We keep getting calls from people with cabins and workshops that have a mains socket but no water and no sewer. I want a self-contained electric composting toilet for them: one unit that takes the waste, composts it, and gets rid of the liquid. It should serve three adults living there full time, about 4 litres of liquid a day between them, and hold at least 40 litres of working compost (wet, it weighs about 0.7 kg a litre). Finished material has to rest four weeks, shut away, before anyone handles it, and nobody should be able to dump half-done compost by mistake. No smell in the room.

The rooms are small. Keep it under 650 mm wide, and from back wall to front it gets 1,400 mm of floor, including whatever you pull out to empty it. Two people carry it in, so 30 kg empty at most. Users go up to 135 kg, on the seat and on anything they step on, and no step may be higher than 300 mm. Mixing by hand is fine if it takes less than 50 N. Supply is 115 V; many sites are short of power, so average no more than 180 W. The vent has to take standard 2 inch pipe, 60.3 mm outside, and the emergency drain a 16 mm hose.

We'll make about 3,000 a year. Factory cost should stay under $600. We're a plastics shop: we can't pay for moulding tools the size of a bathtub, and final assembly is two people at a bench with hand tools.

The designer's answer:

**What the numbers ask for**

Evaporating 4 litres a day takes 4 × 2.4 MJ / 86,400 s = 111 W before losses, so most of the 180 W must go into heat. Forty litres of wet compost weigh 28 kg, and they must be turned, not just stirred at the top. For seat and step I take 1,500 N, against 1,324 N for a 135 kg user at rest.

**Three chambers in one housing**

The unit needs a place to compost, a place to rest the compost and a place to dry liquid. A fixed bin with a stirring paddle is simpler, but leaves dead corners and must be dug out. A closed drum tumbles the whole load and can empty itself. The drum body is 693 mm long, so lying across the room it would break the 650 mm width. It lies front to back.

Below its front end sits a drawer for the resting compost, and the tank floor is a heated evaporation tray. The drum is 400 mm across over the drawer and 456 mm behind it. At 456 mm all along, its underside would be at 209 mm, below the drawer's rim at 218 mm.

This stack puts the seat at 734 mm. A footstool 268 mm high keeps the step under 300 mm and leaves 466 mm from tread to seat. It hooks on a hanger and lifts off, because it stands in front of the drawer.

**A drum that shuts its own door**

Inside, the drum holds about 42 litres in the narrow part, 8 in the cone and 43 in the wide part, less its ribs: some 92 litres. The bowl's outlet, about 141 × 157 mm, stands over an opening of 156 × 212 mm. A sliding hatch would need working by hand and would clog. Instead a polypropylene door hangs inside from the opening's edge, falls shut as the opening goes down and falls open again at the top. It reaches 168 mm from a hinge that lies 168 mm above the drum's axis, so it hangs just clear of a half-full load that lies level. Half full, 46 litres, is therefore the working limit.

The drum is rotationally moulded HDPE, 5 mm thick. About 1.1 m² of wall weighs 5.3 kg; in 1 mm stainless steel it would weigh 8.7 kg and take the unit over 30 kg. The process asks for generous corners, and the mixing ribs are folds of the wall.

**Turning it by hand**

Half full, the load weighs 32 kg. With its centre 89 mm off the axis and the surface tilted 45 degrees, it needs 32 × 9.81 × 0.089 × 0.71 = 20 N m. A motor would do it, but costs money and power. A crank of 162 mm straight on the drum needs 123 N. So a 17-tooth pinion drives a 119-tooth ring on the drum's rear: 20 / 7 / 0.162 = 18 N before friction.

The whole-number ratio brings the crank back in line with its recess whenever the opening is up, so the stowed crank also parks the drum. It lines up once in every turn, though, so the user must check that the opening is up. The shaft runs beside the bowl. The crank's rod slides 80 mm in the tubular shaft, so the crank disappears under the seat. The toothed cap is moulded polypropylene and the pinion acetal.

The drum turns in two moulded ABS walls. The front one locates it with 1.5 mm of float. The rear journal slides, which absorbs moulding tolerance and warmth.

**No dumping by mistake**

Turned backward, the door stays open and compost falls into the drawer. A spring-steel pawl stops that by meeting the square end of a wedge on the drum. A hard pull of 150 N gives 150 × 0.162 × 7 / 0.172 = 990 N on the pawl, and the tilted load adds 20 / 0.172 = 116 N. I estimate that it carries 1,250 N, still to be tested. That is only 172 N at the grip; a strong adult can pull harder, so the pawl must be strengthened. Drawing a knob 8 mm, behind the stool, frees it. One wedge would catch only with the opening up: turned back late in a turn, with the door already open, the drum would still dump. The door hangs 102 degrees from shut, so its weight keeps it shut until 102 + 180 = 282 degrees of a turn, 78 short of the top. Three wedges on one circle therefore catch 3, 48 and 93 degrees before the top. In those 78 degrees the drum turns back 45 degrees at most, which brings a load tilted 45 degrees level but doesn't tip it toward the opening. Early in a turn, until the door shuts at 102 degrees, the drum can go back as far as the top, but that lifts the opening. Compost that settles flatter than about 23 degrees could still run out. To empty the drum, the knob must be held out for a little over the first quarter turn back.

**Drying and air**

Liquid passes a stainless screen in the drum and spreads over the tank floor. A 270 W foil heater on an aluminium spreader warms the floor from a dry space below. An immersed element would be cheaper, but would foul. At half duty the heater averages 135 W, and the fan adds 15 W all the time. The thermostat opens at 60 °C and a thermal fuse backs it at 84 °C.

The fan draws air in low on the left side, over the floor and up the stack, so the housing stays under slight suction. The overflow bores top out at 78 mm, below the drawer sill at 84 mm, so the drawer needs no water seal.

**A housing without huge tools**

Injection tools for the tank are out. Tank, upper shell and base are formed from ABS sheet over raised tools, then trimmed and drilled in jigs; this asks for draft, large radii and one nominal wall thickness. The tank and shell have 5 mm walls, the base 3 mm; sheet thins as it is drawn, so it starts thicker.

Two large formed parts never match exactly, so the shell's lip has 2.5 mm of play a side. A sloping step inside it stands on the tank's rim and carries the weight; the six seam screws sit in wide holes and only hold it down.

Drawer, drawer cover and bowl are formed too. Seat, lid, hinges, stool, crank pocket, arm and grip, and vent hood are small enough to injection mould. Shaft and rod start as sawn stock, the hanger as a sawn extrusion; screen, pawl, spreader and the ring under the deck are laser cut.

**Bought parts and assembly**

Fan, heater, thermostat, terminal block, cord, overflow fittings, caps and fasteners are bought.

1. Fit overflow fittings, runners and posts to the tank.
2. Bond the wired hot plate under the floor and close the base over its insulation.
3. Build drum, bearing walls, pawl and shaft on the bench, lower them in as one unit and screw the walls fast, then add the stool's hanger and the knob.
4. Glue the deck's ring and then the crank pocket into the shell; add the fan, hood and seat hinges.
5. Set the shell on the rim, screw the seam and plug in the fan.
6. Slide in the crank and pin it through the bowl's opening.
7. Add bowl, seat, lid, drawer with its cover, and stool.

**Check against the brief**

- Width: met, 576 mm.
- Floor depth: met, about 1.25 m from the vent hood to the drawer fully out; 1.11 m with the stool in place. The hood stands 42 mm behind the body.
- Compost: not shown. Half fill is 46 litres, but turning leaves the load tilted, some 82 mm higher under the hinge, where the door then lands on it. How far the door still opens must be worked out. Above half fill it drags in a level load too, so the rest of the drum's volume is not usable.
- Four weeks' rest: not yet met. The separate drawer gives it a place, but the drum's door has no seal, so fresh liquid would drip onto the resting compost. A 1.5 mm cover therefore lies on the drawer's rim, with a skirt outside it and a fold, 150 mm wide, that keeps drips off the collar round the finger opening. The screw bosses of the drawer's front stand 100 mm either side of the middle, outside the fold, so drips could still run forward along them and out; the fold must be widened past them. The fold passes 3 mm under the top of the drawer's opening. The cover lifts off with the drawer out, and must be off before the drum is emptied, or the compost falls beside the drawer. The drawer holds just under 13 litres to the brim, so each emptying takes a drawerful, not the whole load. Nothing yet locks the drawer or dates its load; it needs a latch and a marker.
- Three adults full time: to be tested, since only that drawerful can leave the drum every four weeks.
- Dumping by mistake: to be tested. In the last 78 degrees of a turn, with the door open, the drum turns back 45 degrees at most, which by the sum above holds a load that lies at 45 degrees; wetter compost needs the trial, and so does the pawl once it is strengthened.
- Liquid: to be tested. 135 W evaporates at most 4.9 litres a day, and losses come off that: only 24 W is left for them. The overflow takes the surplus, but it is for emergencies and there is no sewer, so a heat balance must first show whether the floor needs more heat.
- Smell: to be tested.
- Mass: to be tested. The budget of 27 kg is overrun: I estimate 29.3 kg, of which the deck's ring takes 0.43 kg and the drawer's cover 0.17 kg. That leaves only 0.7 kg below the limit, so weigh the first unit.
- 135 kg on seat and stool: to be tested. I estimate that the deck alone would sink up to 13 mm at 1,500 N, which makes it the softest place in the housing. A 3 mm aluminium ring is therefore bonded beneath it, round the bowl. In bending it is 70 / 2.2 × (3 / 5)³ = 7 times as stiff as the 5 mm ABS, and it leaves 14 mm above the shaft for reaching the crank's pin. The walls that carry the deck are no stiffer for it, so how far the deck still sinks is to be measured. Dropping onto either can double the user's weight, so both need a test at 2,650 N.
- Step: met, 268 mm.
- Mixing effort: 18 N before friction; to be tested with wet compost.
- Power: 150 W at half heater duty, 285 W while heating; 180 W allows 61% duty, but only the thermostat limits it, so the duty is to be tested.
- Vent and drain: drain met, the tails take 16 mm hose. The vent's socket is 60.6 mm at its mouth and tapers, so 60.3 mm pipe wedges about 14 mm in. Pipe can run 0.15 mm over, though, which leaves 0.15 mm for the moulding; mouth and taper have to be reset for both tolerances.
- Cost: not costed; parts, forming tools and assembly must be priced against the $600 before release. The hand crank, formed housing and rotationally moulded drum serve it.

These tests hold up the release:

1. Try reversing from every angle, with wet compost.
2. Load seat and stool.
3. Pour water on the drawer's cover, and look for any that runs out at the drawer's front.
4. Feed in 4 litres of liquid a day, and measure evaporation, power and smell.

design.py (build123d, millimetres) builds the pieces and their assembly, and ends with product, the parts list, where each made piece names the folder of its shop programs. Its other words: bodies: what moves as one, the first standing still; joins: how the copies of a body hold; joints: a tree, each at 0 in the pose drawn; after: joints that move first; holds_by: the pair that keeps a setting, or hand, or load; stops: copies that meet at the end of a range; couples: gears, screws, belts and cables; cables: drawn only; order: each copy with the way it comes from, and how far; show: about six seconds of the product at work; comes_out: pulls right out; bends: pressed aside as the other moves; seat: steadied by a rider; carries: the load of its use; yearly: how many are made in a year; spec: the ratings, loads, sizes and flows of such a product. Part 1 of 3:

FILE: design.py
"""Self-contained electric composting toilet: drum, finishing drawer and heated evaporation floor in one housing."""
import functools
import math

from build123d import *


def sin(a):
    return math.sin(math.radians(a))


def cos(a):
    return math.cos(math.radians(a))


def tan(a):
    return math.tan(math.radians(a))


WALL, BASE_WALL = 5, 3
DRAFT = 1.25
PLAN_Z = 430  # the height at which the plan sizes hold
FRONT, REAR, FRONT_R, REAR_R = 12, 838, 145, 38
FLOOR_Z, DECK_Z, HUMP_Z = 46, 710, 841
# Along the side: y, half width, height of the seam, height of the shoulder
SIDE = [(200, 254, 406, 610), (250, 254, 407, 614), (300, 254, 414, 626), (350, 258, 433, 647), (400, 269, 457, 677),
        (450, 277, 485, 713), (500, 277, 511, 760), (550, 277, 534, 826), (600, 277, 548, HUMP_Z), (650, 277, 553, HUMP_Z)]
FRONT_TURNS, REAR_TURNS = range(0, 91, 15), range(0, 91, 30)
SHOULDER_DIP = (30, 22, 9, 2)  # the shoulder fades out toward the middle of the front
ARCH = [(PLAN_Z, 0), (595, 0), (660, 12), (730, 36), (HUMP_Z, 86)]  # height, and how far the shell's side stands in
BACK_KNEE, BACK_LEAN, SKIRT_DRAFT = 640, 20, 1.5
PEDESTAL_FOOT, PEDESTAL_TOP = (54, 155, 23, 616), (12, 178, 25, DECK_Z)  # half flat, radius, front, height
TOP_SHIFT, SCOOP = (40, 35, 30, 25, 20, 18, 14, 8, 4, 0), (40, 40, 42, 46, 50, 50, 34, 16, 6, 0)  # the hump's front is hollow
LAP, LIP_PLAY, SKIRT_IN, STEP_H, LEDGE_SLOPE = 21, 2.5, 2, 9, 22  # the step above the lip stands on the tank's rim, too flat to slide off it
LEDGE_R, COVE_R = (8, 9.1), (4.5, 4)  # its rounds, for the outer and the inner face: the outer ones are fuller
HEEL, HEEL_Z = 70, (96, 132)  # the tank's rear foot stands in
BASE_IN, BASE_FRONT, BASE_BACK, BASE_DRAFT, FOOT_H, SEAL_H, SEAL_T, SQUEEZE = 11, 12, 78, 3, 8, 9, 1.5, 0.3
SEAM_SCREW_X, SEAM_SCREW_UP, SIDE_SCREW = 131, 11, 3  # SIDE_SCREW: its row of SIDE
DRAIN_X, DRAIN_Z, DRAIN_THREAD, DRAIN_PITCH, DRAIN_BORE = 150, 71, 20.955, 1.814, 12.7  # G1/2
DRAIN_HOLE, DRAIN_FLANGE, DRAIN_SHANK, DRAIN_TAIL, GASKET_T, GASKET_SET = 21.5, 28, 14, 32, 2, 1.6
INLET_Y, INLET_Z, INLET_D, INLET_PITCH = 560, 112, 10, 16  # air inlet on the left, just above the open floor

# Screws for plastics: diameter, pilot hole, clearance hole
SMALL, SMALL_PILOT, SMALL_CLEAR = 4.2, 3.3, 4.5
LARGE, LARGE_PILOT, LARGE_CLEAR = 4.8, 3.8, 5.2
TIGHT = 0.1  # a steel pin pressed into plastic

# Drum
DRUM_Z, DRUM_WALL = 437, 5
DRUM_FRONT, DRUM_REAR, DRUM_R, DRUM_REAR_R, DRUM_CONE = 66, 759, 200, 228, (420, 480)
JOURNAL_D, JOURNAL_L, CAP_JOURNAL_L, FRONT_PLAY, REAR_PLAY = 100, 27, 49, 1, 0.6
DRUM_FLOAT, SPACER_L, TIE_WASHER = 12, 5, (6.4, 24, 1.6)  # a bolt locates the drum at its front; its rear is free to grow
RIB_R, RIB_DEPTH, RIB_Y = 40, 32, (550, 690)
PORT_Y, PORT_SIZE, REAR_OPENING = 228, (156, 212), 390
SCREEN_Y, SCREEN_OPENING, SCREEN_L, SCREEN_ARC, SCREEN_T = 661, (100, 130), 170, 36, 0.8
SCREEN_SLOT, SCREEN_SLOT_PLACES = (3, 36), [(1.8 * k, y) for k in range(-6, 7) for y in (-42, 0, 42)]  # degrees, along the drum
SCREEN_SCREWS = [(s * (SCREEN_ARC / 2 - 2.5), k * (SCREEN_L / 2 - 10)) for s in (1, -1) for k in (1, -1)]
GAS_HOLE = 5
DOOR_AT, DOOR_PIVOT_R, DOOR_L, DOOR_T, DOOR_RIM, DOOR_PIN, DOOR_HANGS, DOOR_BACK = 26, 186.5, 228, 3, 14, 7, 102, 27  # short enough to swing over a half-full drum's load
HINGE_BOSSES, DOOR_EAR = (14, 26), DRUM_R - DRUM_WALL - 0.15 - DOOR_PIVOT_R
WEDGE_R, WEDGE_W, WEDGE_L, WEDGE_LAND, WEDGE_H, WEDGE_AT, WEDGE_SCREW_X = 172, 18, 88, 44, 11.5, (3, 48, 93), (10, 24, 38)  # they pass outside the pawl's bent edge, and catch so many degrees before the opening is up

MODULE, PINION_TEETH, GEAR_TEETH, BACKLASH = 4, 17, 119, 0.8
GEAR_W, GEAR_T, GEAR_SCREW_R, PINION_W, PINION_HUB = 20, 3.5, 206, 32, 14
CENTRES = MODULE * (PINION_TEETH + GEAR_TEETH) / 2
SHAFT_X = 126
SHAFT_Z = DRUM_Z + math.sqrt(CENTRES ** 2 - SHAFT_X ** 2)
MESH = math.degrees(math.atan2(SHAFT_Z - DRUM_Z, SHAFT_X))
TUBE_D, TUBE_WALL, TUBE_Y, ROD_D, ROD_Y, PIN_D = 19, 3, (118.5, 808), 12.7, (65, 290), 4
PULL, SLOT_Y, ARM_PIN_Y, HUB_Y, END_PLAY = 80, 230, 75, 92, 1
CLEVIS_GRIP, CLEVIS_GROOVE = TUBE_D + 0.6, 3.2
PINION_Y = DRUM_REAR - 2
PINION_PIN_Y, PINION_PIN_L = PINION_Y - PINION_HUB / 2, 26
ARM_H, ARM_T, ARM_X, ARM_WALL = 27, 22, (-47, 141), 3
GRIP_X, GRIP_Y, GRIP_L, GRIP_D, GRIP_LIES, TONGUE_T, TONGUE_R, TONGUE_L = -36, 34.5, 100, 19, 18, 9, 8, 17
POCKET_HALF, POCKET_Z, POCKET_DEPTH, POCKET_BACK, POCKET_WALL, POCKET_PLAY = 153, 659, 29, 116, 3, 0.3
BROW_Z, BROW_OUT = (693, 714), 3.5
CLEAT_X, CLEAT_Z, CLEAT_L, CLEAT_LEAD = (148.5, 152), (684, DECK_Z - WALL - 0.3), 14, 1.5  # the pocket's ends run on under the deck and carry it

# Bearing walls and reverse lock
PLATE_T, HUB_L, BOSS_H, CAP_RIB_H, REAR_RIB_H = 3.5, 22, 10, 8, 12
FRONT_WALL_Y, REAR_WALL_Y = DRUM_FRONT - JOURNAL_L - END_PLAY - PLATE_T, DRUM_REAR + GEAR_W + DRUM_FLOAT
FRONT_WALL_X, FRONT_WALL_Z, FIX_X, FIX_Z = 116, (228, 430), 65, (243, 415)
STANDOFF_X, STANDOFF_Z = 126, (340, 520)
PAWL_T, PAWL_Y, PAWL_X, PAWL_Z, PAWL_ANGLE, PAWL_BEND_R = 0.8, FRONT_WALL_Y + PLATE_T, (-114, -96, 10), (238, 278), 12, 4
WING_L, WING_W, WING_ANGLE = 74, 5, 45  # bent edges stiffen the pawl against buckling
PAWL_SCREWS, PAWL_BOSS_PLAY = [(-106, 245), (-106, 271)], 0.4
KNOB_X, KNOB_Z, KNOB_D, KNOB_NECK, KNOB_L, KNOB_HEAD, RELEASE = -10, 247, 20, 10, 20, 7, 8
STEM_D, STEM_TIP, GROOVE_D, GROOVE_W = 7, 3.5, 5, 0.75  # groove for a DIN 6799 clip
CLIP_Y = (PAWL_Y + PAWL_T + (KNOB_X + 5.5 - PAWL_X[1]) * tan(PAWL_ANGLE), PAWL_Y + RELEASE)  # one clip draws the pawl, the other ends the stroke

# Seat, lid and bowl
SEAT_HALF, SEAT_Y, SEAT_R, SEAT_Z, SEAT_WALL = 182, (22, 428), (178, 165), (716, 734), 3.5
LID_Z, LID_WALL, LID_REAR, LID_RISE, LID_RAMP, LID_OPEN = (736, 747), 3, 421.5, 8, (352, 396), 145.1  # open, it leans on the hump
HINGE_X, HINGE_Y, HINGE_Z, HINGE_W, HINGE_R, HINGE_PIN, BOLT_Y, LUG_T = 70, 401, 736, 18, 7, 6, 373, 4.5  # seat bolts 140 apart
GUSSET_H, GUSSET_T = 16, 2.5
DRILL_NOTCH = (9, 4.5)  # in the lid's skirt, in line with its lugs
HINGE_BACK = [(-11, 0), (-10.8, 3.5), (HINGE_R + 0.2, GUSSET_H + 1)]  # the lid's rear edge swings in under the pin
LUG_BACK = [(HINGE_Y - 8, SEAT_Z[0]), (HINGE_Y + HINGE_R + 0.7, HINGE_Z - 9)]  # and under the seat's lugs
BUMPERS = [(140, 108, BROW_Z[1] - 0.75), (152, 215, DECK_Z), (125, 320, DECK_Z)]  # the front ones stand on the crank pocket's ends
BOWL_Y, BOWL_SIZE, BOWL_T, BOWL_Z, BOWL_FLANGE, BOWL_PLAY = 215, (216, 246), 2.4, 646, 20, 5
OUTLET_SIZE = (132, 146)  # 8 below the trimmed edge, centred over the drum's opening
DECK_RING, DECK_RING_T = (160, 56, 395, 133, 20), 3  # its plan stays clear of the crank pocket and its cleats

# Drawer and footstool
OPENING_HALF, OPENING_Z = 166, (84, 225)
COVER_T, COVER_PLAY, COVER_SKIRT, COVER_FOLD = 1.5, 0.8, 8, (150, 10, 2.5)  # the drawer's cover, and the fold across its front
DRAWER_HALF, DRAWER_Y, DRAWER_Z, DRAWER_T, DRAWER_DRAFT, DRAWER_OUT = 161, (46, 380), (86, 218), 3, 3, 372
RUNNER_X, RUNNER_Y, RUNNER_W, RUNNER_L = 159.5, 235, 40, 300
PANEL_HALF, PANEL_Z, PANEL_T = 186, (78, 234), 3
STOOL_HALF, STOOL_Y, STOOL_Z, STOOL_R, STOOL_WALL, STOOL_SKIRT, STOOL_DRAFT = 165, (-204, 11.5), 268, 70, 4, 219, 1.2
LEG_X, LEG_Y = STOOL_HALF - STOOL_R, STOOL_Y[0] + STOOL_R  # the centre of a leg's curve
LEG_FRONT, LEG_SIDE, TREAD_Y = (-2, 15), (14, 36), (-140, -65)  # a leg's edges from that centre, at its top and foot
HANGER_L, HANGER_Y, HANGER_Z, HOOK_Z, FINGER_ROOM = 196, 13, (236, 267), 254, 64
HOOK_PAD_L, HOOK_PAD_H = 36, 1.5  # the stool bears on two pads, one over each screw of the hanger

# Heater, fan and wiring
SPREADER_SIZE, SPREADER_Y, SPREADER_T, SPREADER_R, BOND_T = (340, 560), 400, 2, 15, 1.5
HEATER_SIZE, HEATER_Y, HEATER_T, HEATER_WINDOW = (320, 460), 360, 2, (44, 26)
PAD_SIZE, PAD_T, PAD_R = (340, 470), 10, 15
UNDER_Z = FLOOR_Z - BOND_T - SPREADER_T
THERMOSTAT, BLOCK, EARTH = (0, HEATER_Y), (0, 630), (100, 630)  # the thermostat sits at the hottest place
STUDS = [(THERMOSTAT[0] + s * 13, THERMOSTAT[1]) for s in (-1, 1)] + [(BLOCK[0] + s * 28, BLOCK[1]) for s in (-1, 1)]
POST_D, POST_H = 25, FLOOR_Z - FOOT_H - BASE_WALL
POSTS = [(s * 198, y) for s in (-1, 1) for y in (200, 610)]
GLAND_X, GLAND_Z, PLUG_Y = 50, 26, 900
FAN, FAN_T, FAN_HOLES, FAN_Z = 80, 25, 71.5, 750
FAN_OPENING, FAN_OPENING_Z, FAN_OPENING_R = (144, 90), FAN_Z - 5.5, 5
HOOD_FLANGE, FLANGE_T, HOOD_T, DUCT_D, DUCT_L, VENT_Y = (178, 124), 4, 3, 80, 94, 52
GUTTER_R, SPOUT_Y = (15, 7), (19.5, 8)  # what drips from the stack runs under the fan, back into the tank
VENT_D, VENT_L = 60.6, 22  # mouth of the tapered socket for 2 inch pipe, 60.3 outside

MIDDLE, OVER = (Align.CENTER, Align.CENTER, Align.MIN), Rot(180, 0, 0)


# ---- Places

def facing(at, way):
    """A screw's seat: z points away from the work."""
    return Plane(at, z_dir=way).location


def drafted(z):
    return (PLAN_Z - z) * tan(DRAFT)


def across(y):
    """A sketch plane across the product at y, as seen from the front."""
    return Plane.XZ.offset(-y)


def on_drum(angle, radius, y):
    """On the drum's wall, clockwise from the top as seen from the front."""
    return Rot(0, angle, 0) * Pos(0, y, radius)


def column(k):
    return [SIDE[0][k]] * len(FRONT_TURNS) + [row[k] for row in SIDE] + [SIDE[-1][k]] * len(REAR_TURNS)


def ring(heights, grow=0, inset=drafted, front=0, back=0):
    """The right half of the housing's plan at the given heights, grown all round and set in."""
    heights = heights if isinstance(heights, list) else [heights] * len(ENDS)
    f, r = FRONT_R + grow, REAR_R + grow
    points = [(SIDE[0][1] - FRONT_R + f * sin(a), FRONT + FRONT_R - f * cos(a)) for a in FRONT_TURNS]
    points += [(half + grow, y) for y, half, *_ in SIDE]
    points += [(SIDE[-1][1] - REAR_R + r * cos(a), REAR - REAR_R + r * sin(a)) for a in REAR_TURNS]
    return [Vector(x - inset(z), y + a * (inset(z) + front) - b * (inset(z) + back), z) for (x, y), (a, b), z in zip(points, ENDS, heights)]


def raised(points, rise):
    return [p + Vector(0, 0, rise) for p in points]


def run(step):
    return math.hypot(step.X, step.Y)


def slopes(points):
    """Tangents of a smooth curve through the points that keeps its straights straight and never overshoots."""
    steps, out = [b - a for a, b in zip(points, points[1:])], []
    for a, b in zip(steps, steps[1:]):
        mean = a / run(a) + b / run(b)
        mean *= min(run(a), run(b)) / run(mean)
        out.append(Vector(*(min(m, 3 * p, 3 * q, key=abs) if p * q > 1e-9 else 0 for m, p, q in zip(mean, a, b))))
    return [Vector(run(steps[0]), 0, 0), *out, Vector(-run(steps[-1]), 0, 0)]


def lip(rise, inset=0):
    """The shell's lip, so far above the tank's rim."""
    return raised(ring([z + LAP for z in column(2)], WALL + LIP_PLAY - inset - rise * tan(SKIRT_DRAFT)), rise)


def seam_seats():
    line, k, up = lip(SEAM_SCREW_UP - LAP), len(FRONT_TURNS) + SIDE_SCREW, tan(SKIRT_DRAFT)
    radius = line[len(FRONT_TURNS) - 1].X - line[0].X
    turn = math.degrees(math.asin((SEAM_SCREW_X - line[0].X) / radius))
    spots = [((SEAM_SCREW_X, line[0].Y + radius * (1 - cos(turn)), line[0].Z), (sin(turn), -cos(turn), up)),
             (line[k] + Vector(0.05, 0), slopes(line)[k].cross(Vector(-up, 0, 1))), ((SEAM_SCREW_X, line[-1].Y, line[-1].Z), (0, 1, up))]
    return [facing((s * x, y, z), (s * u, v, w)) for (x, y, z), (u, v, w) in spots for s in (1, -1)]


def base_ring(z, grow=0, inset=0):
    lean = lambda h: drafted(FLOOR_Z) + inset + (FLOOR_Z - max(h, FOOT_H)) * tan(BASE_DRAFT)
    return ring(z, grow - BASE_IN, lean, BASE_FRONT, BASE_BACK)


def back_y(z):
    """The shell's back: upright to the knee, then leaning forward."""
    return SKIRT[-1].Y - (min(z, BACK_KNEE) - SKIRT[-1].Z) * tan(SKIRT_DRAFT) - max(z - BACK_KNEE, 0) * tan(BACK_LEAN)


ENDS = [(1, 0)] * len(FRONT_TURNS) + [(max(300 - row[0], 0) / 170, 0) for row in SIDE] + [(0, 1)] * len(REAR_TURNS)  # how far a point of the plan moves with the front, and with the back
KNOTS = sorted([k / 2 for k in range(2 * len(ENDS) - 1)] + [k + d for k in (12, 16, 17) for d in (-0.2, 0.2)])  # closer at the hump's foot and the rear corner
ROUND_STEPS = 4  # a round is lofted in so many steps
RIM = ring([z + LAP for z in column(2)])
SKIRT = raised(ring([z + LAP for z in column(2)], -SKIRT_IN), STEP_H)
DRUM = Pos(0, 0, DRUM_Z)
SHAFT = Pos(SHAFT_X, 0, SHAFT_Z)
DOOR = Pos(DOOR_PIVOT_R * sin(DOOR_AT), PORT_Y, DOOR_PIVOT_R * cos(DOOR_AT))
DOOR_HINGES = [on_drum(DOOR_AT, DOOR_PIVOT_R + DOOR_EAR, PORT_Y + s * (DOOR_L / 2 + 1)) * Rot(180, 0, 90 + 90 * s) for s in (1, -1)]
WEDGES = [Rot(0, -a, 0) * Plane((PAWL_X[2], DRUM_FRONT, -WEDGE_R), (1, 0, 0), (0, -1, 0)).location for a in WEDGE_AT]  # their ends meet the pawl's tip flat
WEDGE_BOSSES = [(x, WEDGE_R - math.sqrt(WEDGE_R ** 2 - (x + PAWL_X[2]) ** 2)) for x in WEDGE_SCREW_X]
GRIP = Pos(GRIP_X, GRIP_Y, SHAFT_Z) * Rot(0, 0, 180 - GRIP_LIES)
SLOPE = Plane((0, 0, 0), (-1, 0, 0), (0, cos(BACK_LEAN), sin(BACK_LEAN))).location
HOOD = Pos(0, back_y(FAN_Z), FAN_Z) * SLOPE
DRAWER_FACE = Plane((0, DRAWER_Y[0], DRAWER_Z[1]), (1, 0, 0), (0, -cos(DRAWER_DRAFT), -sin(DRAWER_DRAFT))).location
PANEL_BOSSES = [(x, v) for x in (-100, 100) for v in (-25, -100)]

SEAM_SEATS = seam_seats()
HANGER_SEATS = [facing((s * FIX_X, HANGER_Y, FIX_Z[0]), (0, -1, 0)) for s in (1, -1)]
SUNK_SEATS = [facing((s * FIX_X, FRONT + drafted(FIX_Z[1]) + 0.2, FIX_Z[1]), (0, -1, 0)) for s in (1, -1)]
REAR_SEATS = [facing((s * STANDOFF_X, REAR - drafted(z + 4.5), z), (0, 1, 0)) for s in (1, -1) for z in STANDOFF_Z]
KNOB_SEAT = facing((KNOB_X, HANGER_Y, KNOB_Z), (0, -1, 0))
DRAIN_SEATS = [facing((s * DRAIN_X, REAR - HEEL - drafted(DRAIN_Z), DRAIN_Z), (0, cos(DRAFT), -sin(DRAFT))) for s in (1, -1)]
INLETS = [facing((drafted(INLET_Z) - SIDE[-1][1], INLET_Y + INLET_PITCH * (i + j % 2 / 2), INLET_Z + INLET_PITCH * j), (-1, 0, 0)) for i in range(-2, 3) for j in (-1, 0, 1)]
BASE_REAR = Edge.make_line(*(base_ring(z)[-1] for z in (0, FLOOR_Z - 1)))
CORD_SEAT, SOCKET_SEAT = [facing((s * GLAND_X, (BASE_REAR @ (GLAND_Z / (FLOOR_Z - 1))).Y, GLAND_Z), (BASE_REAR % 0).cross(Vector(1, 0, 0))) for s in (-1, 1)]
GLAND_PLACE = Pos(-58, 0)
FAN_GLAND = HOOD * GLAND_PLACE * Pos(0, 0, FLANGE_T)
POST_SEATS = [facing((x, y, FOOT_H), (0, 0, -1)) for x, y in POSTS]
BOLT_SEATS = [Pos(s * HINGE_X, BOLT_Y, DECK_Z) for s in (1, -1)]
HINGE_AXIS = [facing((s * HINGE_X, HINGE_Y, HINGE_Z), (s, 0, 0)) for s in (1, -1)]
ARM_PINS = [Pos(SHAFT_X, ARM_PIN_Y, SHAFT_Z), Pos(GRIP_X, GRIP_Y, SHAFT_Z)]
HOOD_SCREWS = list(GridLocations(HOOD_FLANGE[0] - 18, HOOD_FLANGE[1] - 18, 2, 2))
FAN_SCREWS = list(GridLocations(FAN_HOLES, FAN_HOLES, 2, 2))
GEAR_SEATS = [facing((GEAR_SCREW_R * sin(a), DRUM_REAR + GEAR_T, GEAR_SCREW_R * cos(a)), (0, 1, 0)) for a in range(15, 360, 60)]
SCREEN_SEATS = [on_drum(180 + a, DRUM_REAR_R + SCREEN_T, SCREEN_Y + y) for a, y in SCREEN_SCREWS]
HINGE_SEATS = [on_drum(DOOR_AT, DRUM_R, PORT_Y + s * (DOOR_L / 2 + 1 + b)) for s in (1, -1) for b in HINGE_BOSSES]
WEDGE_SEATS = [at * Pos(x, y, -DRUM_WALL) * OVER for at in WEDGES for x, y in WEDGE_BOSSES]
GAS_HOLES = [on_drum(a, DRUM_REAR_R, y) for a in (-8, -4, 0, 4, 8) for y in (690, 706, 722)]
TIE_SEAT = facing((0, DRUM_FRONT - JOURNAL_L, 0), (0, -1, 0))
CLEVIS = SHAFT * facing((-CLEVIS_GRIP / 2, SLOT_Y, 0), (-1, 0, 0))
PAWL_SEATS = [facing((x, PAWL_Y + PAWL_T, z), (0, 1, 0)) for x, z in PAWL_SCREWS]
DRAWER_SEATS = [DRAWER_FACE * Pos(x, v, -DRAWER_T) * OVER for x, v in PANEL_BOSSES]


# ---- Shared features

def holes(seats, d, depth):
    with Locations(*seats):
        Hole(d / 2, depth)


def bosses(seats, d, height, mode=Mode.ADD):
    """Round bosses with draft, standing on their seats."""
    with Locations(*seats):
        Cone(d / 2, d / 2 - height * tan(0.6), height, align=MIDDLE, mode=mode)


def cored(seats, d, depth):
    """Moulded holes with draft, d across at half their depth."""
    bosses([at * OVER for at in seats], d + depth * tan(0.6), depth, Mode.SUBTRACT)

def block(x, z, y, depth):
    """A block over the spans x and z, which narrows with draft from y on."""
    face = Face.make_rect(x[1] - x[0], z[1] - z[0], Plane((sum(x) / 2, y, sum(z) / 2), (1, 0, 0), (0, depth, 0)))
    return Solid.extrude_taper(face, (0, depth, 0), 0.55)


def nodes(points, tangents=None):
    """Points and tangents of a ring's curve at KNOTS."""
    ends, out = list(zip(points, tangents or slopes(points))), []
    for knot in KNOTS:
        k = min(int(knot), len(ends) - 2)
        (p, t), (q, u), s = ends[k], ends[k + 1], knot - k
        a, b = (q - p) * 3 - t * 2 - u, (p - q) * 2 + t + u
        out.append((p + t * s + a * s ** 2 + b * s ** 3, t + a * 2 * s + b * 3 * s ** 2))
    return out


def hoop(nodes):
    right = Edge.make_spline([p for p, _ in nodes], [nodes[0][1], nodes[-1][1]], parameters=KNOTS, scale=False)
    left = right.mirror(Plane.YZ)
    return [Edge.make_line(left @ 0, right @ 0), right, Edge.make_line(left @ 1, right @ 1), left]


def band(*hoops):
    faces = Shell.make_loft([Wire(h) for h in hoops], ruled=len(hoops) == 2).faces()
    return [Face(f.outer_wire()) if f.is_planar else f for f in faces]  # flats as true planes


def crease(before, here, after, size):
    """The steps of a round: each a point, its tangent along the ring, and its way toward the crown."""
    (a, ta), (p, t), (b, tb) = before, here, after
    back = min(size, 0.47 * (p - a).length, 0.47 * (b - p).length)
    u, v = back / (p - a).length, back / (b - p).length
    shares = [(1 - k / ROUND_STEPS, k / ROUND_STEPS) for k in range(ROUND_STEPS + 1)]
    return [(p + (a - p) * u * i * i + (b - p) * v * j * j, t + (ta - t) * u * i * i + (tb - t) * v * j * j, (p - a) * u * i + (b - p) * v * j) for i, j in shares]

def along_rim(out, radii, start, turn, wall):
    """The steps of a round between the ledge, which touches the tank's rim, and an upright wall so far out from that rim."""
    r, frames = radii[bool(wall)], [(p, t, side := Vector(t.Y, -t.X) / run(t), side.cross(t).normalized()) for p, t in nodes(RIM)]
    x = out - turn * r
    z = (WALL + 0.03 - turn * r - x * sin(LEDGE_SLOPE)) / cos(LEDGE_SLOPE)
    angles = [start + turn * (90 - LEDGE_SLOPE) * k / ROUND_STEPS for k in range(ROUND_STEPS + 1)]
    return [[(p + u * (x + r * cos(a)) + v * (z + r * sin(a)), t, (v * cos(a) - u * sin(a)) * turn) for p, t, u, v in frames] for a in angles]


def skin(rings, rounds, wall=0):
    """Faces lofted through the rings from rim to crown, each crease rounded by a size or by given steps, and set in by wall; and the rim."""
    crown = rings[-1]
    curves = [*map(nodes, rings[:-1]), nodes(crown, [crown[1] - crown[0], *slopes(crown)[1:-1], crown[-1] - crown[-2]])]
    rows = [[(p, t, Vector(0, 0, q.Z - p.Z)) for (p, t), (q, _) in zip(*curves[:2])]]
    for k, size in enumerate(rounds):
        rows += size(wall) if callable(size) else zip(*[crease(*three, size) for three in zip(*curves[k:k + 3])])
    rows.append([(q, t, q - p) for (p, _), (q, t) in zip(*curves[-2:])])
    inward = math.copysign(wall, rings[0][0].Z - crown[0].Z)
    hoops = [hoop([(p + t.cross(w).normalized() * inward, t) for p, t, w in row]) for row in rows]
    faces = [f for k in range(0, len(hoops) - 1, ROUND_STEPS + 1) for f in band(*hoops[k:k + 2])]
    faces += [f for k in range(1, len(hoops) - 2, ROUND_STEPS + 1) for f in band(*hoops[k:k + ROUND_STEPS + 1])]
    return faces + [Face.make_surface_from_curves(hoops[-1][1], hoops[-1][3])], hoops[0]


def formed(rings, rounds, wall):
    (outer, rim), (inner, inner_rim) = skin(rings, rounds), skin(rings, rounds, wall)
    return Solid(Shell(outer + inner + band(rim, inner_rim)))


def plan(half, y0, y1, front_r, rear_r=None):
    """A sketch from y0 to y1 with round corners."""
    with BuildSketch(mode=Mode.PRIVATE) as s:
        with Locations((0, (y0 + y1) / 2)):
            Rectangle(2 * half, y1 - y0)
        fillet(s.vertices().group_by(Axis.Y)[0], front_r)
        fillet(s.vertices().group_by(Axis.Y)[-1], rear_r or front_r)
    return s.sketch


def nose(z, inset=0):
    """The pedestal's plan at height z."""
    share = (z - PEDESTAL_FOOT[3]) / (DECK_Z - PEDESTAL_FOOT[3])
    flat, radius, front = (a + share * (b - a) for a, b in zip(PEDESTAL_FOOT[:3], PEDESTAL_TOP[:3]))
    return plan(flat + radius - inset, front + inset, 300, radius - inset, 10)


def pedestal(inset, z0, z1):
    return Solid.make_loft([(Pos(0, 0, z) * nose(z, inset)).face().outer_wire() for z in (z0, z1)], ruled=True)


def nose_block(z, inset, z0=600, z1=750):
    return Solid.extrude(Pos(0, 0, z0) * nose(z, inset).face(), (0, 0, z1 - z0))


def gear_outline(teeth, phase, thinner=0):
    """Involute teeth of 20 degrees, one of them at phase."""
    pitch = MODULE * teeth / 2
    base, tip, root = pitch * cos(20), pitch + MODULE - thinner, pitch - 1.25 * MODULE - thinner
    involute = lambda r: math.degrees(math.tan(a := math.acos(min(base / r, 1))) - a)
    half = lambda r: 90 / teeth - math.degrees((BACKLASH / 4 + thinner) / pitch) + involute(pitch) - involute(r)
    at = lambda r, a: Vector(r * cos(a), r * sin(a))
    start, edges = max(base, root), []
    for k in range(teeth):
        a = phase + 360 * k / teeth
        flank = lambda s: [at(r, a + s * half(r)) for r in (start, (start + tip) / 2, tip)]
        edges += [Edge.make_three_point_arc(*flank(-1)), Edge.make_line(flank(-1)[2], flank(1)[2]), Edge.make_three_point_arc(*flank(1)[::-1])]
        gap = [at(start, a + half(start)), at(root, a + half(root)), at(root, a + 360 / teeth - half(root)), at(start, a + 360 / teeth - half(start))]
        edges += [Edge.make_line(p, q) for p, q in zip(gap, gap[1:]) if (p - q).length > 1e-6]
    return Wire(edges)


def gear_hollow(teeth, phase, thinner=0):
    """The room behind the teeth, which reaches into each to keep its walls thin."""
    pitch = MODULE * teeth / 2
    rim, tip, foot = pitch - 1.25 * MODULE - 2.5 - thinner, pitch + 0.3 - thinner, (2.5 if teeth == GEAR_TEETH else 1.3) - thinner
    corners = [(rim, -foot), (tip, thinner - 0.8), (tip, 0.8 - thinner), (rim, foot)]
    return Wire.make_polygon([Vector(c).rotate(Axis.Z, phase + 360 * k / teeth) for k in range(teeth) for c in corners])


def toothed(outline, teeth, phase, y, width):
    return Solid.make_loft([across(y) * outline(teeth, phase), across(y + width) * outline(teeth, phase, abs(width) * tan(0.6))], ruled=True)


# ---- Housing

def tank_rings():
    return [RIM, ring(HEEL_Z[1]), *[ring(z, grow, back=HEEL) for z, grow in ((HEEL_Z[0], 0), (FLOOR_Z, 0), (FLOOR_Z, -27))]], (20, 14, 12)


def make_tank():
    with BuildPart() as p:
        add(formed(*tank_rings(), WALL))
        with BuildSketch(across(0)):
            add(plan(OPENING_HALF, *OPENING_Z, 8))
        extrude(amount=-70, mode=Mode.SUBTRACT)
        holes(SEAM_SEATS, SMALL_PILOT, 14)
        holes(HANGER_SEATS + REAR_SEATS, LARGE_CLEAR, 12)
        holes([KNOB_SEAT], STEM_D + 1, 12)
        holes(INLETS, INLET_D, 8)
        holes(DRAIN_SEATS, DRAIN_HOLE, 6)
        with Locations(*SUNK_SEATS):
            CounterSinkHole(SMALL_CLEAR / 2, 4, 8, 90)
    return p.part


def shell_rings():
    def arch(z):
        (a, p), (b, q) = next((u, v) for u, v in zip(ARCH, ARCH[1:]) if z <= v[0] + 1e-6)
        return p + (q - p) * (z - a) / (b - a)

    def contour(pedestal, inset, shifts):
        flat, radius, front, z = pedestal
        points = [Vector(flat + radius * sin(a), front + radius * (1 - cos(a)), z) for a in FRONT_TURNS]
        points += [Vector(min(flat + radius, p.X - inset), p.Y + s, max(p.Z, z)) for p, s in zip(walls[-1][len(points):], shifts)]
        return points + [Vector(points[-1].X - 20 + 20 * cos(a), walls[-1][-1].Y - 45 - inset / 4 + 20 * sin(a), HUMP_Z) for a in REAR_TURNS]

    def leaning(share):
        out = []
        for p, top, (a, b) in zip(SKIRT, shoulder, ENDS):
            z = p.Z + share * (top - p.Z)
            lean = (z - p.Z) * tan(SKIRT_DRAFT)
            out.append(Vector(p.X - lean - arch(z), p.Y + a * lean + b * (back_y(z) - SKIRT[-1].Y), z))
        return out

    shoulder = [SIDE[0][3] - dip for dip in SHOULDER_DIP] + column(3)[len(SHOULDER_DIP):]
    walls = [leaning(share) for share in (0, 0.3, 1)]
    tops = [contour(PEDESTAL_FOOT, 36, [0] * len(SIDE)), contour(PEDESTAL_TOP, 56, TOP_SHIFT), contour((12, 105, 98, DECK_Z), 115, SCOOP), contour((12, 30, 173, DECK_Z), 155, SCOOP)]
    ledge = functools.partial(along_rim, WALL + LIP_PLAY, LEDGE_R, 0, 1), functools.partial(along_rim, -SKIRT_IN, COVE_R, 270 - LEDGE_SLOPE, -1)
    return [lip(-LAP), lip(WALL), *walls, *tops], (*ledge, 36, 24, 16, 10, 30)


def pocket_plan(grow=0):
    """The crank pocket and its notch, which ends in the rounds that a 12 mm cutter leaves."""
    with BuildSketch(mode=Mode.PRIVATE) as s:
        add(plan(POCKET_HALF + grow, -20, 150, 10))
        add(nose(SHAFT_Z, POCKET_DEPTH + grow), mode=Mode.SUBTRACT)
        fillet(s.vertices().group_by(Axis.Y)[-1], 5.8 + grow)
    return s.sketch


def bowl_plan(grow=0):
    w, l = BOWL_SIZE
    return plan(w / 2 + grow, BOWL_Y - l / 2 - grow, BOWL_Y + l / 2 + grow, w / 2 - 4 + grow)


def make_upper_shell():
    with BuildPart() as p:
        add(formed(*shell_rings(), WALL))
        with BuildSketch(Plane.XY.offset(POCKET_Z - 0.1)):
            add(pocket_plan(POCKET_PLAY))
            add(bowl_plan(BOWL_PLAY))
        extrude(amount=70, mode=Mode.SUBTRACT)
        with BuildSketch(across(REAR)):
            with Locations((0, FAN_OPENING_Z)):
                RectangleRounded(*FAN_OPENING, FAN_OPENING_R)
        extrude(amount=70, mode=Mode.SUBTRACT)
        holes(SEAM_SEATS, LARGE_CLEAR, 8)  # wide, so that the screws carry no weight
        holes([HOOD * at for at in HOOD_SCREWS], SMALL_PILOT, 8)
        holes(BOLT_SEATS, 6.6, 8)
    return p.part


def base_rings():
    feet = [0 if 30 <= a <= 60 else FOOT_H for a in FRONT_TURNS] + [FOOT_H] * len(SIDE) + [0] * len(REAR_TURNS)
    return [base_ring(FLOOR_Z - 1), base_ring(feet), base_ring(feet, inset=22), base_ring(FOOT_H, inset=38), base_ring(FOOT_H, inset=54)], (8, 7, 7)


def make_base():
    with BuildPart() as p:
        add(formed(*base_rings(), BASE_WALL))
        holes(POST_SEATS, LARGE_CLEAR, 6)
        holes([CORD_SEAT, SOCKET_SEAT], 12.5, 6)
    return p.part


def make_edge_seal():
    low, rim, top, inner = FLOOR_Z - SEAL_H, FLOOR_Z - 1, FLOOR_Z + SQUEEZE, -BASE_WALL
    section = [(low, -SQUEEZE), (low, SEAL_T), (top, SEAL_T), (top, inner - SEAL_T), (low, inner - SEAL_T), (low, inner + SQUEEZE), (rim, inner + SQUEEZE), (rim, -SQUEEZE)]
    hoops = [hoop(nodes(base_ring(z, grow))) for z, grow in section]
    with BuildPart() as p:
        add(Solid(Shell([f for k in range(len(hoops)) for f in band(hoops[k - 1], hoops[k])])))
    return p.part


def make_post():
    """Bonded under the tank: it takes a base screw and carries the floor"""
    with BuildPart() as p:
        Cylinder(POST_D / 2, POST_H, align=MIDDLE)
        Hole(LARGE_PILOT / 2)
    return p.part


def make_crank_pocket():
    """The recess under the seat, with its brow and the crank's front bearing."""
    hub, back = facing((SHAFT_X, HUB_Y, SHAFT_Z), (0, 1, 0)), POCKET_DEPTH - POCKET_WALL
    outside, inside = (-POCKET_HALF, POCKET_HALF), (POCKET_WALL - POCKET_HALF, POCKET_HALF - POCKET_WALL)
    with BuildPart() as p:
        add([pedestal(0, POCKET_Z - 1, BROW_Z[0] + 2), pedestal(-BROW_OUT, *BROW_Z)])
        add(block(outside, (POCKET_Z, BROW_Z[1]), 20, 110), mode=Mode.INTERSECT)
        with BuildSketch(Plane.XY.offset(POCKET_Z - 1)):
            add(pocket_plan())
        extrude(amount=70, mode=Mode.INTERSECT)
        lap = block((inside[0] + 4, inside[1] - 4), (DECK_Z - 1, BROW_Z[1]), 20, 103)  # it is bonded on the deck, as the floor is on the sill
        add((lap & nose_block(SHAFT_Z, 18)) - nose_block(SHAFT_Z, POCKET_DEPTH + 11))
        with BuildPart() as cleats:
            add(block(CLEAT_X, CLEAT_Z, POCKET_BACK - 4, 4 + CLEAT_L))
            chamfer(cleats.edges().filter_by(Axis.X).group_by(Axis.Y)[-1], CLEAT_LEAD)
            mirror(about=Plane.YZ)
        bosses([hub * Pos(0, 0, -20)], 29, 20 + POCKET_WALL)
        bosses([hub], ROD_D + 8, TUBE_Y[0] - END_PLAY - HUB_Y)
        recess = block(inside, (POCKET_Z + POCKET_WALL - 0.5, BROW_Z[0] + 0.5), 20, POCKET_BACK - POCKET_WALL - 20)
        add(recess - nose_block(SHAFT_Z, back), mode=Mode.SUBTRACT)
        bosses([hub * Pos(0, 0, -32)], 23.5, 32, Mode.SUBTRACT)
        bosses([hub], ROD_D + 0.9, TUBE_Y[0] - HUB_Y, Mode.SUBTRACT)
        hollow = block((inside[0] + 1.5, inside[1] - 1.5), (BROW_Z[0] + POCKET_WALL, DECK_Z + 0.72), 130, -110)
        add(hollow & pedestal(POCKET_WALL - BROW_OUT, *BROW_Z), mode=Mode.SUBTRACT)
    return p.part


def make_deck_ring():
    """Bonded under the deck, round the bowl's opening, to stiffen it."""
    with BuildPart() as p:
        with BuildSketch():
            add(plan(*DECK_RING))
            add(bowl_plan(BOWL_PLAY), mode=Mode.SUBTRACT)
        extrude(amount=DECK_RING_T)
        holes([Pos(s * HINGE_X, BOLT_Y) for s in (1, -1)], 6.6, 4)
    return p.part


# ---- Seat, lid and bowl

def seat_body(inset):
    """The seat's ring, set in all round."""
    with BuildPart() as p:
        with BuildSketch(Plane.XY.offset(SEAT_Z[0])) as outline:
            add(plan(SEAT_HALF - inset, SEAT_Y[0] + inset, SEAT_Y[1] - inset, SEAT_R[0] - inset, SEAT_R[1] - inset))
            with Locations((0, HINGE_Y - 13 - inset)):
                Rectangle(400, 100, align=(Align.CENTER, Align.MIN), mode=Mode.SUBTRACT)
            fillet(outline.vertices().group_by(Axis.Y)[-1], 80 - inset)
        height = SEAT_Z[1] - SEAT_Z[0] - inset
        extrude(amount=height, taper=3)
        with BuildSketch(Plane.XY.offset(SEAT_Z[0] + height)):
            add(bowl_plan(inset))
        extrude(amount=-height, taper=8, mode=Mode.SUBTRACT)
        fillet(p.edges().group_by(Axis.Z)[-1], 5.5 - inset)
    return p.part


def lug(x, corners, draft_from):
    """A hinge lug round the hinge's axis, from x outward, thickest at draft_from."""
    with BuildPart() as p:
        with BuildSketch(Plane.YZ.offset(x - 1)):
            with Locations((HINGE_Y, HINGE_Z)):
                Circle(HINGE_R + 0.5)
            Polygon(*corners, align=None)
        extrude(amount=LUG_T + 2)
        with BuildSketch(across(HINGE_Y - 60)):
            Polygon(*[(x + LUG_T / 2 + s * (LUG_T / 2 - abs(dz) * tan(0.6)), draft_from + dz) for s in (1, -1) for dz in (-40 * s, 0, 40 * s)], align=None)
        extrude(amount=-100, mode=Mode.INTERSECT)
    return [p.part, p.part.mirror(Plane.YZ)]


def make_seat(drilled=True):
    ceiling = SEAT_Z[1] - SEAT_WALL
    with BuildPart() as p:
        add(seat_body(0))
        add(seat_body(SEAT_WALL), mode=Mode.SUBTRACT)
        with BuildPart():  # a rib all round
            with BuildSketch(Plane.XY.offset(ceiling)):
                add(bowl_plan(27))
            extrude(amount=SEAT_Z[0] + 1 - ceiling, taper=1)
            with BuildSketch(Plane.XY.offset(SEAT_Z[0] + 1)):
                add(bowl_plan(24.8))
            extrude(amount=ceiling - SEAT_Z[0] - 1, taper=1, mode=Mode.SUBTRACT)
        for x, y, z in BUMPERS:
            bosses([facing((s * x, y, ceiling), (0, 0, -1)) for s in (1, -1)], 14, ceiling - z)
            bosses([Pos(s * x, y, z) for s in (1, -1)], 9, ceiling - z, Mode.SUBTRACT)
        with BuildSketch(across(HINGE_Y)):  # room for the hinges' gussets
            with Locations(*[(s * HINGE_X, SEAT_Z[0]) for s in (1, -1)]):
                Trapezoid(HINGE_W + 0.8, DECK_Z + GUSSET_H - 1 - SEAT_Z[0], 89, align=(Align.CENTER, Align.MIN))
        extrude(amount=25, mode=Mode.SUBTRACT)
        rear = HINGE_Y + HINGE_R + 0.5
        add(lug(HINGE_X - HINGE_W / 2 - 0.5 - LUG_T, [(HINGE_Y - 16, SEAT_Z[0]), *LUG_BACK, (rear, HINGE_Z), (HINGE_Y - 16, SEAT_Z[1] - 2)], SEAT_Z[0]))
        if drilled:
            holes(HINGE_AXIS, HINGE_PIN + 0.3, 16)
    return p.part


def lid_body(inset):
    top, (y0, y1) = LID_Z[1] - inset, LID_RAMP
    with BuildPart() as p:
        with BuildSketch(Plane.XY.offset(LID_Z[0])) as outline:
            add(plan(SEAT_HALF - 2 - inset, SEAT_Y[0] + 2 + inset, SEAT_Y[1] - 2 - inset, SEAT_R[0] - 2 - inset, SEAT_R[1] - 2 - inset))
            with Locations((0, LID_REAR - inset)):
                Rectangle(400, 100, align=(Align.CENTER, Align.MIN), mode=Mode.SUBTRACT)
            fillet(outline.vertices().group_by(Axis.Y)[-1], 60 - inset)
        extrude(amount=30, taper=3)
        with BuildSketch(Plane.YZ) as side:  # the rear rises over the hinges
            Polygon((0, 700), (450, 700), (450, top + LID_RISE), (y1, top + LID_RISE), (y0, top), (0, top), align=None)
            fillet(side.vertices().filter_by_position(Axis.X, y0 - 1, y1 + 1), 50)
        extrude(amount=200, both=True, mode=Mode.INTERSECT)
        crown = [f for f in p.faces() if f.normal_at().Z > 0.9]
        edges = [e for f in crown for e in f.edges()]
        fillet([e for e in edges if edges.count(e) == 1], 5 - inset)
    return p.part


def make_lid(drilled=True):
    outer = HINGE_X + HINGE_W / 2 + 0.5
    with BuildPart() as p:
        add(lid_body(0))
        add(lid_body(LID_WALL), mode=Mode.SUBTRACT)
        with BuildSketch(across(HINGE_Y)):  # room for the hinges
            with Locations((0, LID_Z[0])):
                Trapezoid(2 * outer, 13, 88, align=(Align.CENTER, Align.MIN))
        extrude(amount=-30, mode=Mode.SUBTRACT)
        with BuildSketch(Plane.YZ):  # a straight way to the lugs for the drill
            with Locations((HINGE_Y, LID_Z[0])):
                Trapezoid(*DRILL_NOTCH, 80, align=(Align.CENTER, Align.MIN))
        extrude(amount=SEAT_HALF, both=True, mode=Mode.SUBTRACT)
        r, top = HINGE_R + 0.5, LID_Z[1] + LID_RISE - 2
        add(lug(outer, [(HINGE_Y - r, HINGE_Z), (HINGE_Y + r, HINGE_Z), (HINGE_Y + r + 0.3, top), (HINGE_Y - r - 1, top)], top))
        with BuildSketch(Plane.XY.offset(LID_Z[1] - 2)):  # two bumpers rest on the seat
            with Locations(*[Pos(s * (SEAT_HALF - SEAT_R[0]), SEAT_Y[0] + SEAT_R[0]) * Rot(0, 0, s * 48) * Pos(0, 9 - SEAT_R[0]) for s in (1, -1)]):
                Rectangle(30, 3)
        extrude(amount=SEAT_Z[1] - LID_Z[1] + 2, taper=1)
        if drilled:
            holes(HINGE_AXIS, HINGE_PIN + 0.3, 16)
    return p.part

def make_seat_hinge(drilled=True):
    """Origin under the pin, on the deck."""
    high, reach = HINGE_Z - DECK_Z, HINGE_Y - BOLT_Y
    with BuildPart() as p:
        with BuildSketch(Plane.YZ):
            with Locations((0, high)):
                Circle(HINGE_R)
            Polygon((-reach - 9, 0), *HINGE_BACK, (HINGE_R, high), (-HINGE_R, high), (-HINGE_R - 0.2, GUSSET_H), (-reach - 8.9, 4.5), align=None)
        extrude(amount=HINGE_W / 2, both=True)
        with BuildSketch():
            Rectangle(HINGE_W, 100)
        extrude(amount=40, taper=0.6, mode=Mode.INTERSECT)
        with BuildSketch():
            Rectangle(HINGE_W - 7, 2 * HINGE_R - 5)
        extrude(amount=high + 3.5, taper=1, mode=Mode.SUBTRACT)
        with BuildPart(mode=Mode.SUBTRACT):  # the bolt's head lies between two gussets
            with BuildSketch(Plane.XY.offset(4)):
                with Locations((0, -HINGE_R - 0.5)):
                    Rectangle(HINGE_W - 2 * GUSSET_T, 40, align=(Align.CENTER, Align.MAX))
            extrude(amount=GUSSET_H, taper=-0.6)
            (y0, z0), (y1, z1) = HINGE_BACK[1:]
            split(bisect_by=Plane((0, y0, z0), z_dir=(0, z0 - z1, y1 - y0)).offset(3))
        holes([Pos(0, -reach)], 6.6, 6)
        if drilled:
            holes([facing((0, 0, high), (1, 0, 0))], HINGE_PIN - TIGHT, 12)
    return p.part


def bowl_body(out):
    """The former over which the bowl is drawn, grown by out; the wall stays thicker than the flange."""
    top = DECK_Z + BOWL_T - out
    with BuildPart() as p:
        with BuildSketch(Plane.XY.offset(top)):
            add(plan(150, BOWL_Y - 165, BOWL_Y + 165, 10))
        extrude(amount=20)
        with BuildSketch(Plane.XY.offset(top)):
            add(bowl_plan(0.8 * out))
        with BuildSketch(Plane.XY.offset(BOWL_Z - 8)):
            w, l = (size / 2 + 1.4 * out for size in OUTLET_SIZE)
            add(plan(w, PORT_Y - l, PORT_Y + l, w - 4))
        loft(ruled=True)
        fillet(p.faces().filter_by(Plane.XY).sort_by(Axis.Z)[1].inner_wires()[0].edges(), 6 - out / 2)
    return p.part


def make_bowl_liner():
    with BuildPart() as p:
        add(bowl_body(BOWL_T))
        add(bowl_body(0), mode=Mode.SUBTRACT)
        with BuildSketch(Plane.XY.offset(BOWL_Z)):
            add(bowl_plan(BOWL_FLANGE))
        extrude(amount=100, mode=Mode.INTERSECT)
    return p.part

# ---- Drum

def drum_body(inset):
    """The drum as moulded, set in by inset; origin on its axis."""
    j, slope = JOURNAL_D / 2 - inset, inset * tan(12.5)
    corners = [(j, DRUM_FRONT - JOURNAL_L + inset, 8 - inset), (j, DRUM_FRONT + inset, 4 + inset), (DRUM_R - inset, DRUM_FRONT + inset, 15 - inset),
               (DRUM_R - inset, DRUM_CONE[0] + slope, 40 + inset), (DRUM_REAR_R - inset, DRUM_CONE[1] + slope, 40 - inset), (DRUM_REAR_R - inset, DRUM_REAR - inset, 12 - inset)]
    with BuildPart() as p:
        with BuildSketch() as s:
            Polygon((0, corners[0][1]), *[c[:2] for c in corners], (0, corners[-1][1]), align=None)
            for r, y, radius in corners:
                fillet(s.vertices().sort_by_distance((r, y))[0], radius)
        revolve(axis=Axis.Y)
        with BuildPart(mode=Mode.PRIVATE) as rib:  # a mixing rib is a fold of the wall
            with BuildSketch():
                SlotCenterToCenter(RIB_Y[1] - RIB_Y[0], 2 * (RIB_R + inset), rotation=90)
                split(bisect_by=Plane.YZ)
            revolve(axis=Axis.Y)
        add([Rot(0, a, 0) * Pos(DRUM_REAR_R + RIB_R - RIB_DEPTH, sum(RIB_Y) / 2) * rib.part for a in (0, 180)], mode=Mode.SUBTRACT)
        fillet([e for e in p.edges(Select.NEW) if abs(run(Vector((e @ 0.5).X, (e @ 0.5).Z)) - DRUM_REAR_R + inset) < 0.01], 8 - inset)
    return p.part


def make_drum():
    with BuildPart() as p:
        add(drum_body(0))
        add(drum_body(DRUM_WALL), mode=Mode.SUBTRACT)
        with BuildSketch():
            with Locations((0, PORT_Y)):
                RectangleRounded(*PORT_SIZE, 20)
        extrude(amount=DRUM_REAR_R + 1, mode=Mode.SUBTRACT)
        with BuildSketch():
            with Locations((0, SCREEN_Y)):
                RectangleRounded(*SCREEN_OPENING, 10)
        extrude(amount=-DRUM_REAR_R - 1, mode=Mode.SUBTRACT)
        holes([facing((0, DRUM_REAR, 0), (0, 1, 0))], REAR_OPENING, DRUM_WALL + 1)
        holes(GEAR_SEATS, LARGE_PILOT, 11)
        holes(SCREEN_SEATS, SMALL_PILOT, 9)
        holes(HINGE_SEATS + WEDGE_SEATS, SMALL_CLEAR, 7)
        holes(GAS_HOLES, GAS_HOLE, 7)
        holes([TIE_SEAT], 6.6, 7)
    return p.part


def make_gear_cap():
    y, web = DRUM_REAR, GEAR_SCREW_R + 15
    rear = lambda at: [facing((0, at, 0), (0, 1, 0))]
    with BuildPart() as p:
        with BuildSketch(across(y)):
            Circle(web + 2)
        extrude(amount=-GEAR_T)
        bosses(rear(y + GEAR_T), JOURNAL_D + 0.3, CAP_JOURNAL_L - GEAR_T)
        bosses(rear(y), JOURNAL_D - 2 * GEAR_T + 0.3, CAP_JOURNAL_L - GEAR_T, Mode.SUBTRACT)
        with BuildSketch(across(y + GEAR_T)):
            with PolarLocations(JOURNAL_D / 2 - 1, 12):
                Rectangle(web - JOURNAL_D / 2, 2.2, align=(Align.MIN, Align.CENTER))
        extrude(amount=-CAP_RIB_H, taper=1)
        with BuildSketch(across(y)):  # a spigot centres it in the drum
            Circle(REAR_OPENING / 2 - 0.5)
            Circle(REAR_OPENING / 2 - 3, mode=Mode.SUBTRACT)
        extrude(amount=2.9)
        holes(GEAR_SEATS, LARGE_CLEAR, 6)
        hollow = toothed(gear_hollow, GEAR_TEETH, MESH, y + GEAR_W, GEAR_T - GEAR_W)
        add(toothed(gear_outline, GEAR_TEETH, MESH, y, GEAR_W).cut(hollow, Solid.make_cylinder(web + 1, GEAR_T, Plane(rear(y)[0]))))
    return p.part


def door_box(inset):
    """The door's plan with its draft, about the hinge's axis."""
    x = DOOR.position.X
    return Solid.extrude_taper(Face.make_rect(2 * x + 8 - 2 * inset, DOOR_L - 2 * inset, Plane((-x, 0, -4))), (0, 0, 60), 1)


def door_cylinder(depth):
    return Pos(-DOOR.position.X, 0, -DOOR.position.Z) * Rot(90, 0, 0) * Solid.make_cylinder(DRUM_R - DRUM_WALL - 0.2 - depth, 300, Plane.XY.offset(-150))


def make_drum_door():
    """As it lies when shut; origin on the hinge's axis."""
    with BuildPart() as p:
        add(door_box(0) & door_cylinder(0))
        add(door_box(DOOR_T) & door_cylinder(DOOR_T), mode=Mode.SUBTRACT)
        add(door_cylinder(DOOR_RIM), mode=Mode.SUBTRACT)
        with Locations(*[facing((0, s * (DOOR_L / 2 - 1), 0), (0, s, 0)) for s in (1, -1)]):
            Cylinder(DOOR_PIN / 2, 9, align=MIDDLE)
    return p.part


def make_door_hinge(drilled=True):
    """Origin at the ear's face, on the drum's wall."""
    with BuildPart() as p:
        with BuildSketch():
            add(plan(7.5, 0, HINGE_BOSSES[1] + 6, 1, 6))
        extrude(amount=3, taper=1)
        with BuildSketch(Plane.XY.offset(3)):
            add(plan(7.4, 0.1, 4.5, 1))
        extrude(amount=DOOR_EAR + 4, taper=1)
        bosses([Pos(0, y, 3) for y in HINGE_BOSSES], 9, 10)
        cored([Pos(0, y) * OVER for y in HINGE_BOSSES], SMALL_PILOT, 13)
        if drilled:
            holes([facing((0, 0, DOOR_EAR), (0, -1, 0))], DOOR_PIN + 0.5, 7)
    return p.part


def make_screen():
    with BuildPart() as p:
        with BuildSketch(across(SCREEN_Y)):
            Circle(DRUM_REAR_R + SCREEN_T)
            Circle(DRUM_REAR_R, mode=Mode.SUBTRACT)
            Polygon((0, 0), (-300 * tan(SCREEN_ARC / 2), -300), (300 * tan(SCREEN_ARC / 2), -300), align=None, mode=Mode.INTERSECT)
        extrude(amount=SCREEN_L / 2, both=True)
        with Locations(*[on_drum(180 + a, DRUM_REAR_R, SCREEN_Y + y) for a, y in SCREEN_SLOT_PLACES]):
            Box(*SCREEN_SLOT, 4, mode=Mode.SUBTRACT)
        holes(SCREEN_SEATS, SMALL_CLEAR, 3)
    return p.part


def wedge_body(inset):
    ramp = (WEDGE_H - 1) / (WEDGE_L - WEDGE_LAND)
    with BuildPart() as p:
        with BuildSketch():
            with Locations((-PAWL_X[2], WEDGE_R)):
                Circle(WEDGE_R + WEDGE_W / 2 - inset)
                Circle(WEDGE_R - WEDGE_W / 2 + inset, mode=Mode.SUBTRACT)
            with Locations((inset, -20)):
                Rectangle(WEDGE_L - 7 * inset, 80, align=(Align.MIN, Align.MIN), mode=Mode.INTERSECT)
        extrude(amount=WEDGE_H - inset, taper=1)
        split(bisect_by=Plane((WEDGE_LAND, 0, WEDGE_H - inset), z_dir=(ramp, 0, 1)), keep=Keep.BOTTOM)
    return p.part


def make_stop_wedge():
    """Origin in the middle of its square end, on the drum's face."""
    with BuildPart() as p:
        add(wedge_body(0))
        add(wedge_body(3), mode=Mode.SUBTRACT)
        bosses([facing((x, y, WEDGE_H - 3), (0, 0, -1)) for x, y in WEDGE_BOSSES], 9, WEDGE_H - 3)
        cored([Pos(x, y) * OVER for x, y in WEDGE_BOSSES], SMALL_PILOT, WEDGE_H - 2.5)
    return p.part


# ---- Bearing walls and reverse lock

def rib_between(a, b, t=2.4):
    (x0, z0), (x1, z1) = a, b
    with Locations(Pos((x0 + x1) / 2, (z0 + z1) / 2) * Rot(0, 0, math.degrees(math.atan2(z1 - z0, x1 - x0)))):
        Rectangle(math.hypot(x1 - x0, z1 - z0), t)


def make_front_wall():
    y0, y1 = FRONT_WALL_Y, FRONT_WALL_Y + PLATE_T
    fixes = [(s * FIX_X, z) for s in (1, -1) for z in FIX_Z]
    with BuildPart() as p:
        with BuildSketch(across(y0)):
            add(plan(FRONT_WALL_X, *FRONT_WALL_Z, 8, 40))
            with Locations((0, DRUM_Z)):
                Circle(JOURNAL_D / 2 + 8)
        extrude(amount=-PLATE_T, taper=1)
        for a, b in [((s * FIX_X, FIX_Z[0]), (s * FIX_X, FIX_Z[1])) for s in (1, -1)] + [((-FIX_X, z), (FIX_X, z)) for z in (300, 360, FIX_Z[1])]:
            with BuildSketch(across(y0)):
                rib_between(a, b)
            extrude(amount=BOSS_H, taper=1)
        bosses([facing((x, y0, z), (0, -1, 0)) for x, z in fixes], 11, 22)
        split(bisect_by=Plane((0, FRONT + WALL, PLAN_Z), z_dir=(0, cos(DRAFT), sin(DRAFT))))
        bosses([facing((0, y1, DRUM_Z), (0, 1, 0))], JOURNAL_D + 10, HUB_L)
        bosses([facing((0, y1 + HUB_L, DRUM_Z), (0, -1, 0))], JOURNAL_D + 2 * FRONT_PLAY + 0.4, HUB_L, Mode.SUBTRACT)
        cored([facing((0, y1, DRUM_Z), (0, 1, 0))], 14, PLATE_T)
        backed = [(x, z, y0 - FRONT - WALL - drafted(z) - PAWL_BOSS_PLAY, 9.5, SMALL_PILOT) for x, z in PAWL_SCREWS]  # under load the pawl's bosses bear on the tank
        for x, z, high, outside, bore in (*backed, (KNOB_X, KNOB_Z, BOSS_H, STEM_D + 6, STEM_D + 0.5)):
            bosses([facing((x, y0, z), (0, -1, 0))], outside, high)
            cored([facing((x, y0 - high, z), (0, -1, 0))], bore, high + PLATE_T)
        cored(HANGER_SEATS, LARGE_PILOT, y1 - HANGER_Y)
        cored(SUNK_SEATS, 3.1, y0 - FRONT)
    return p.part
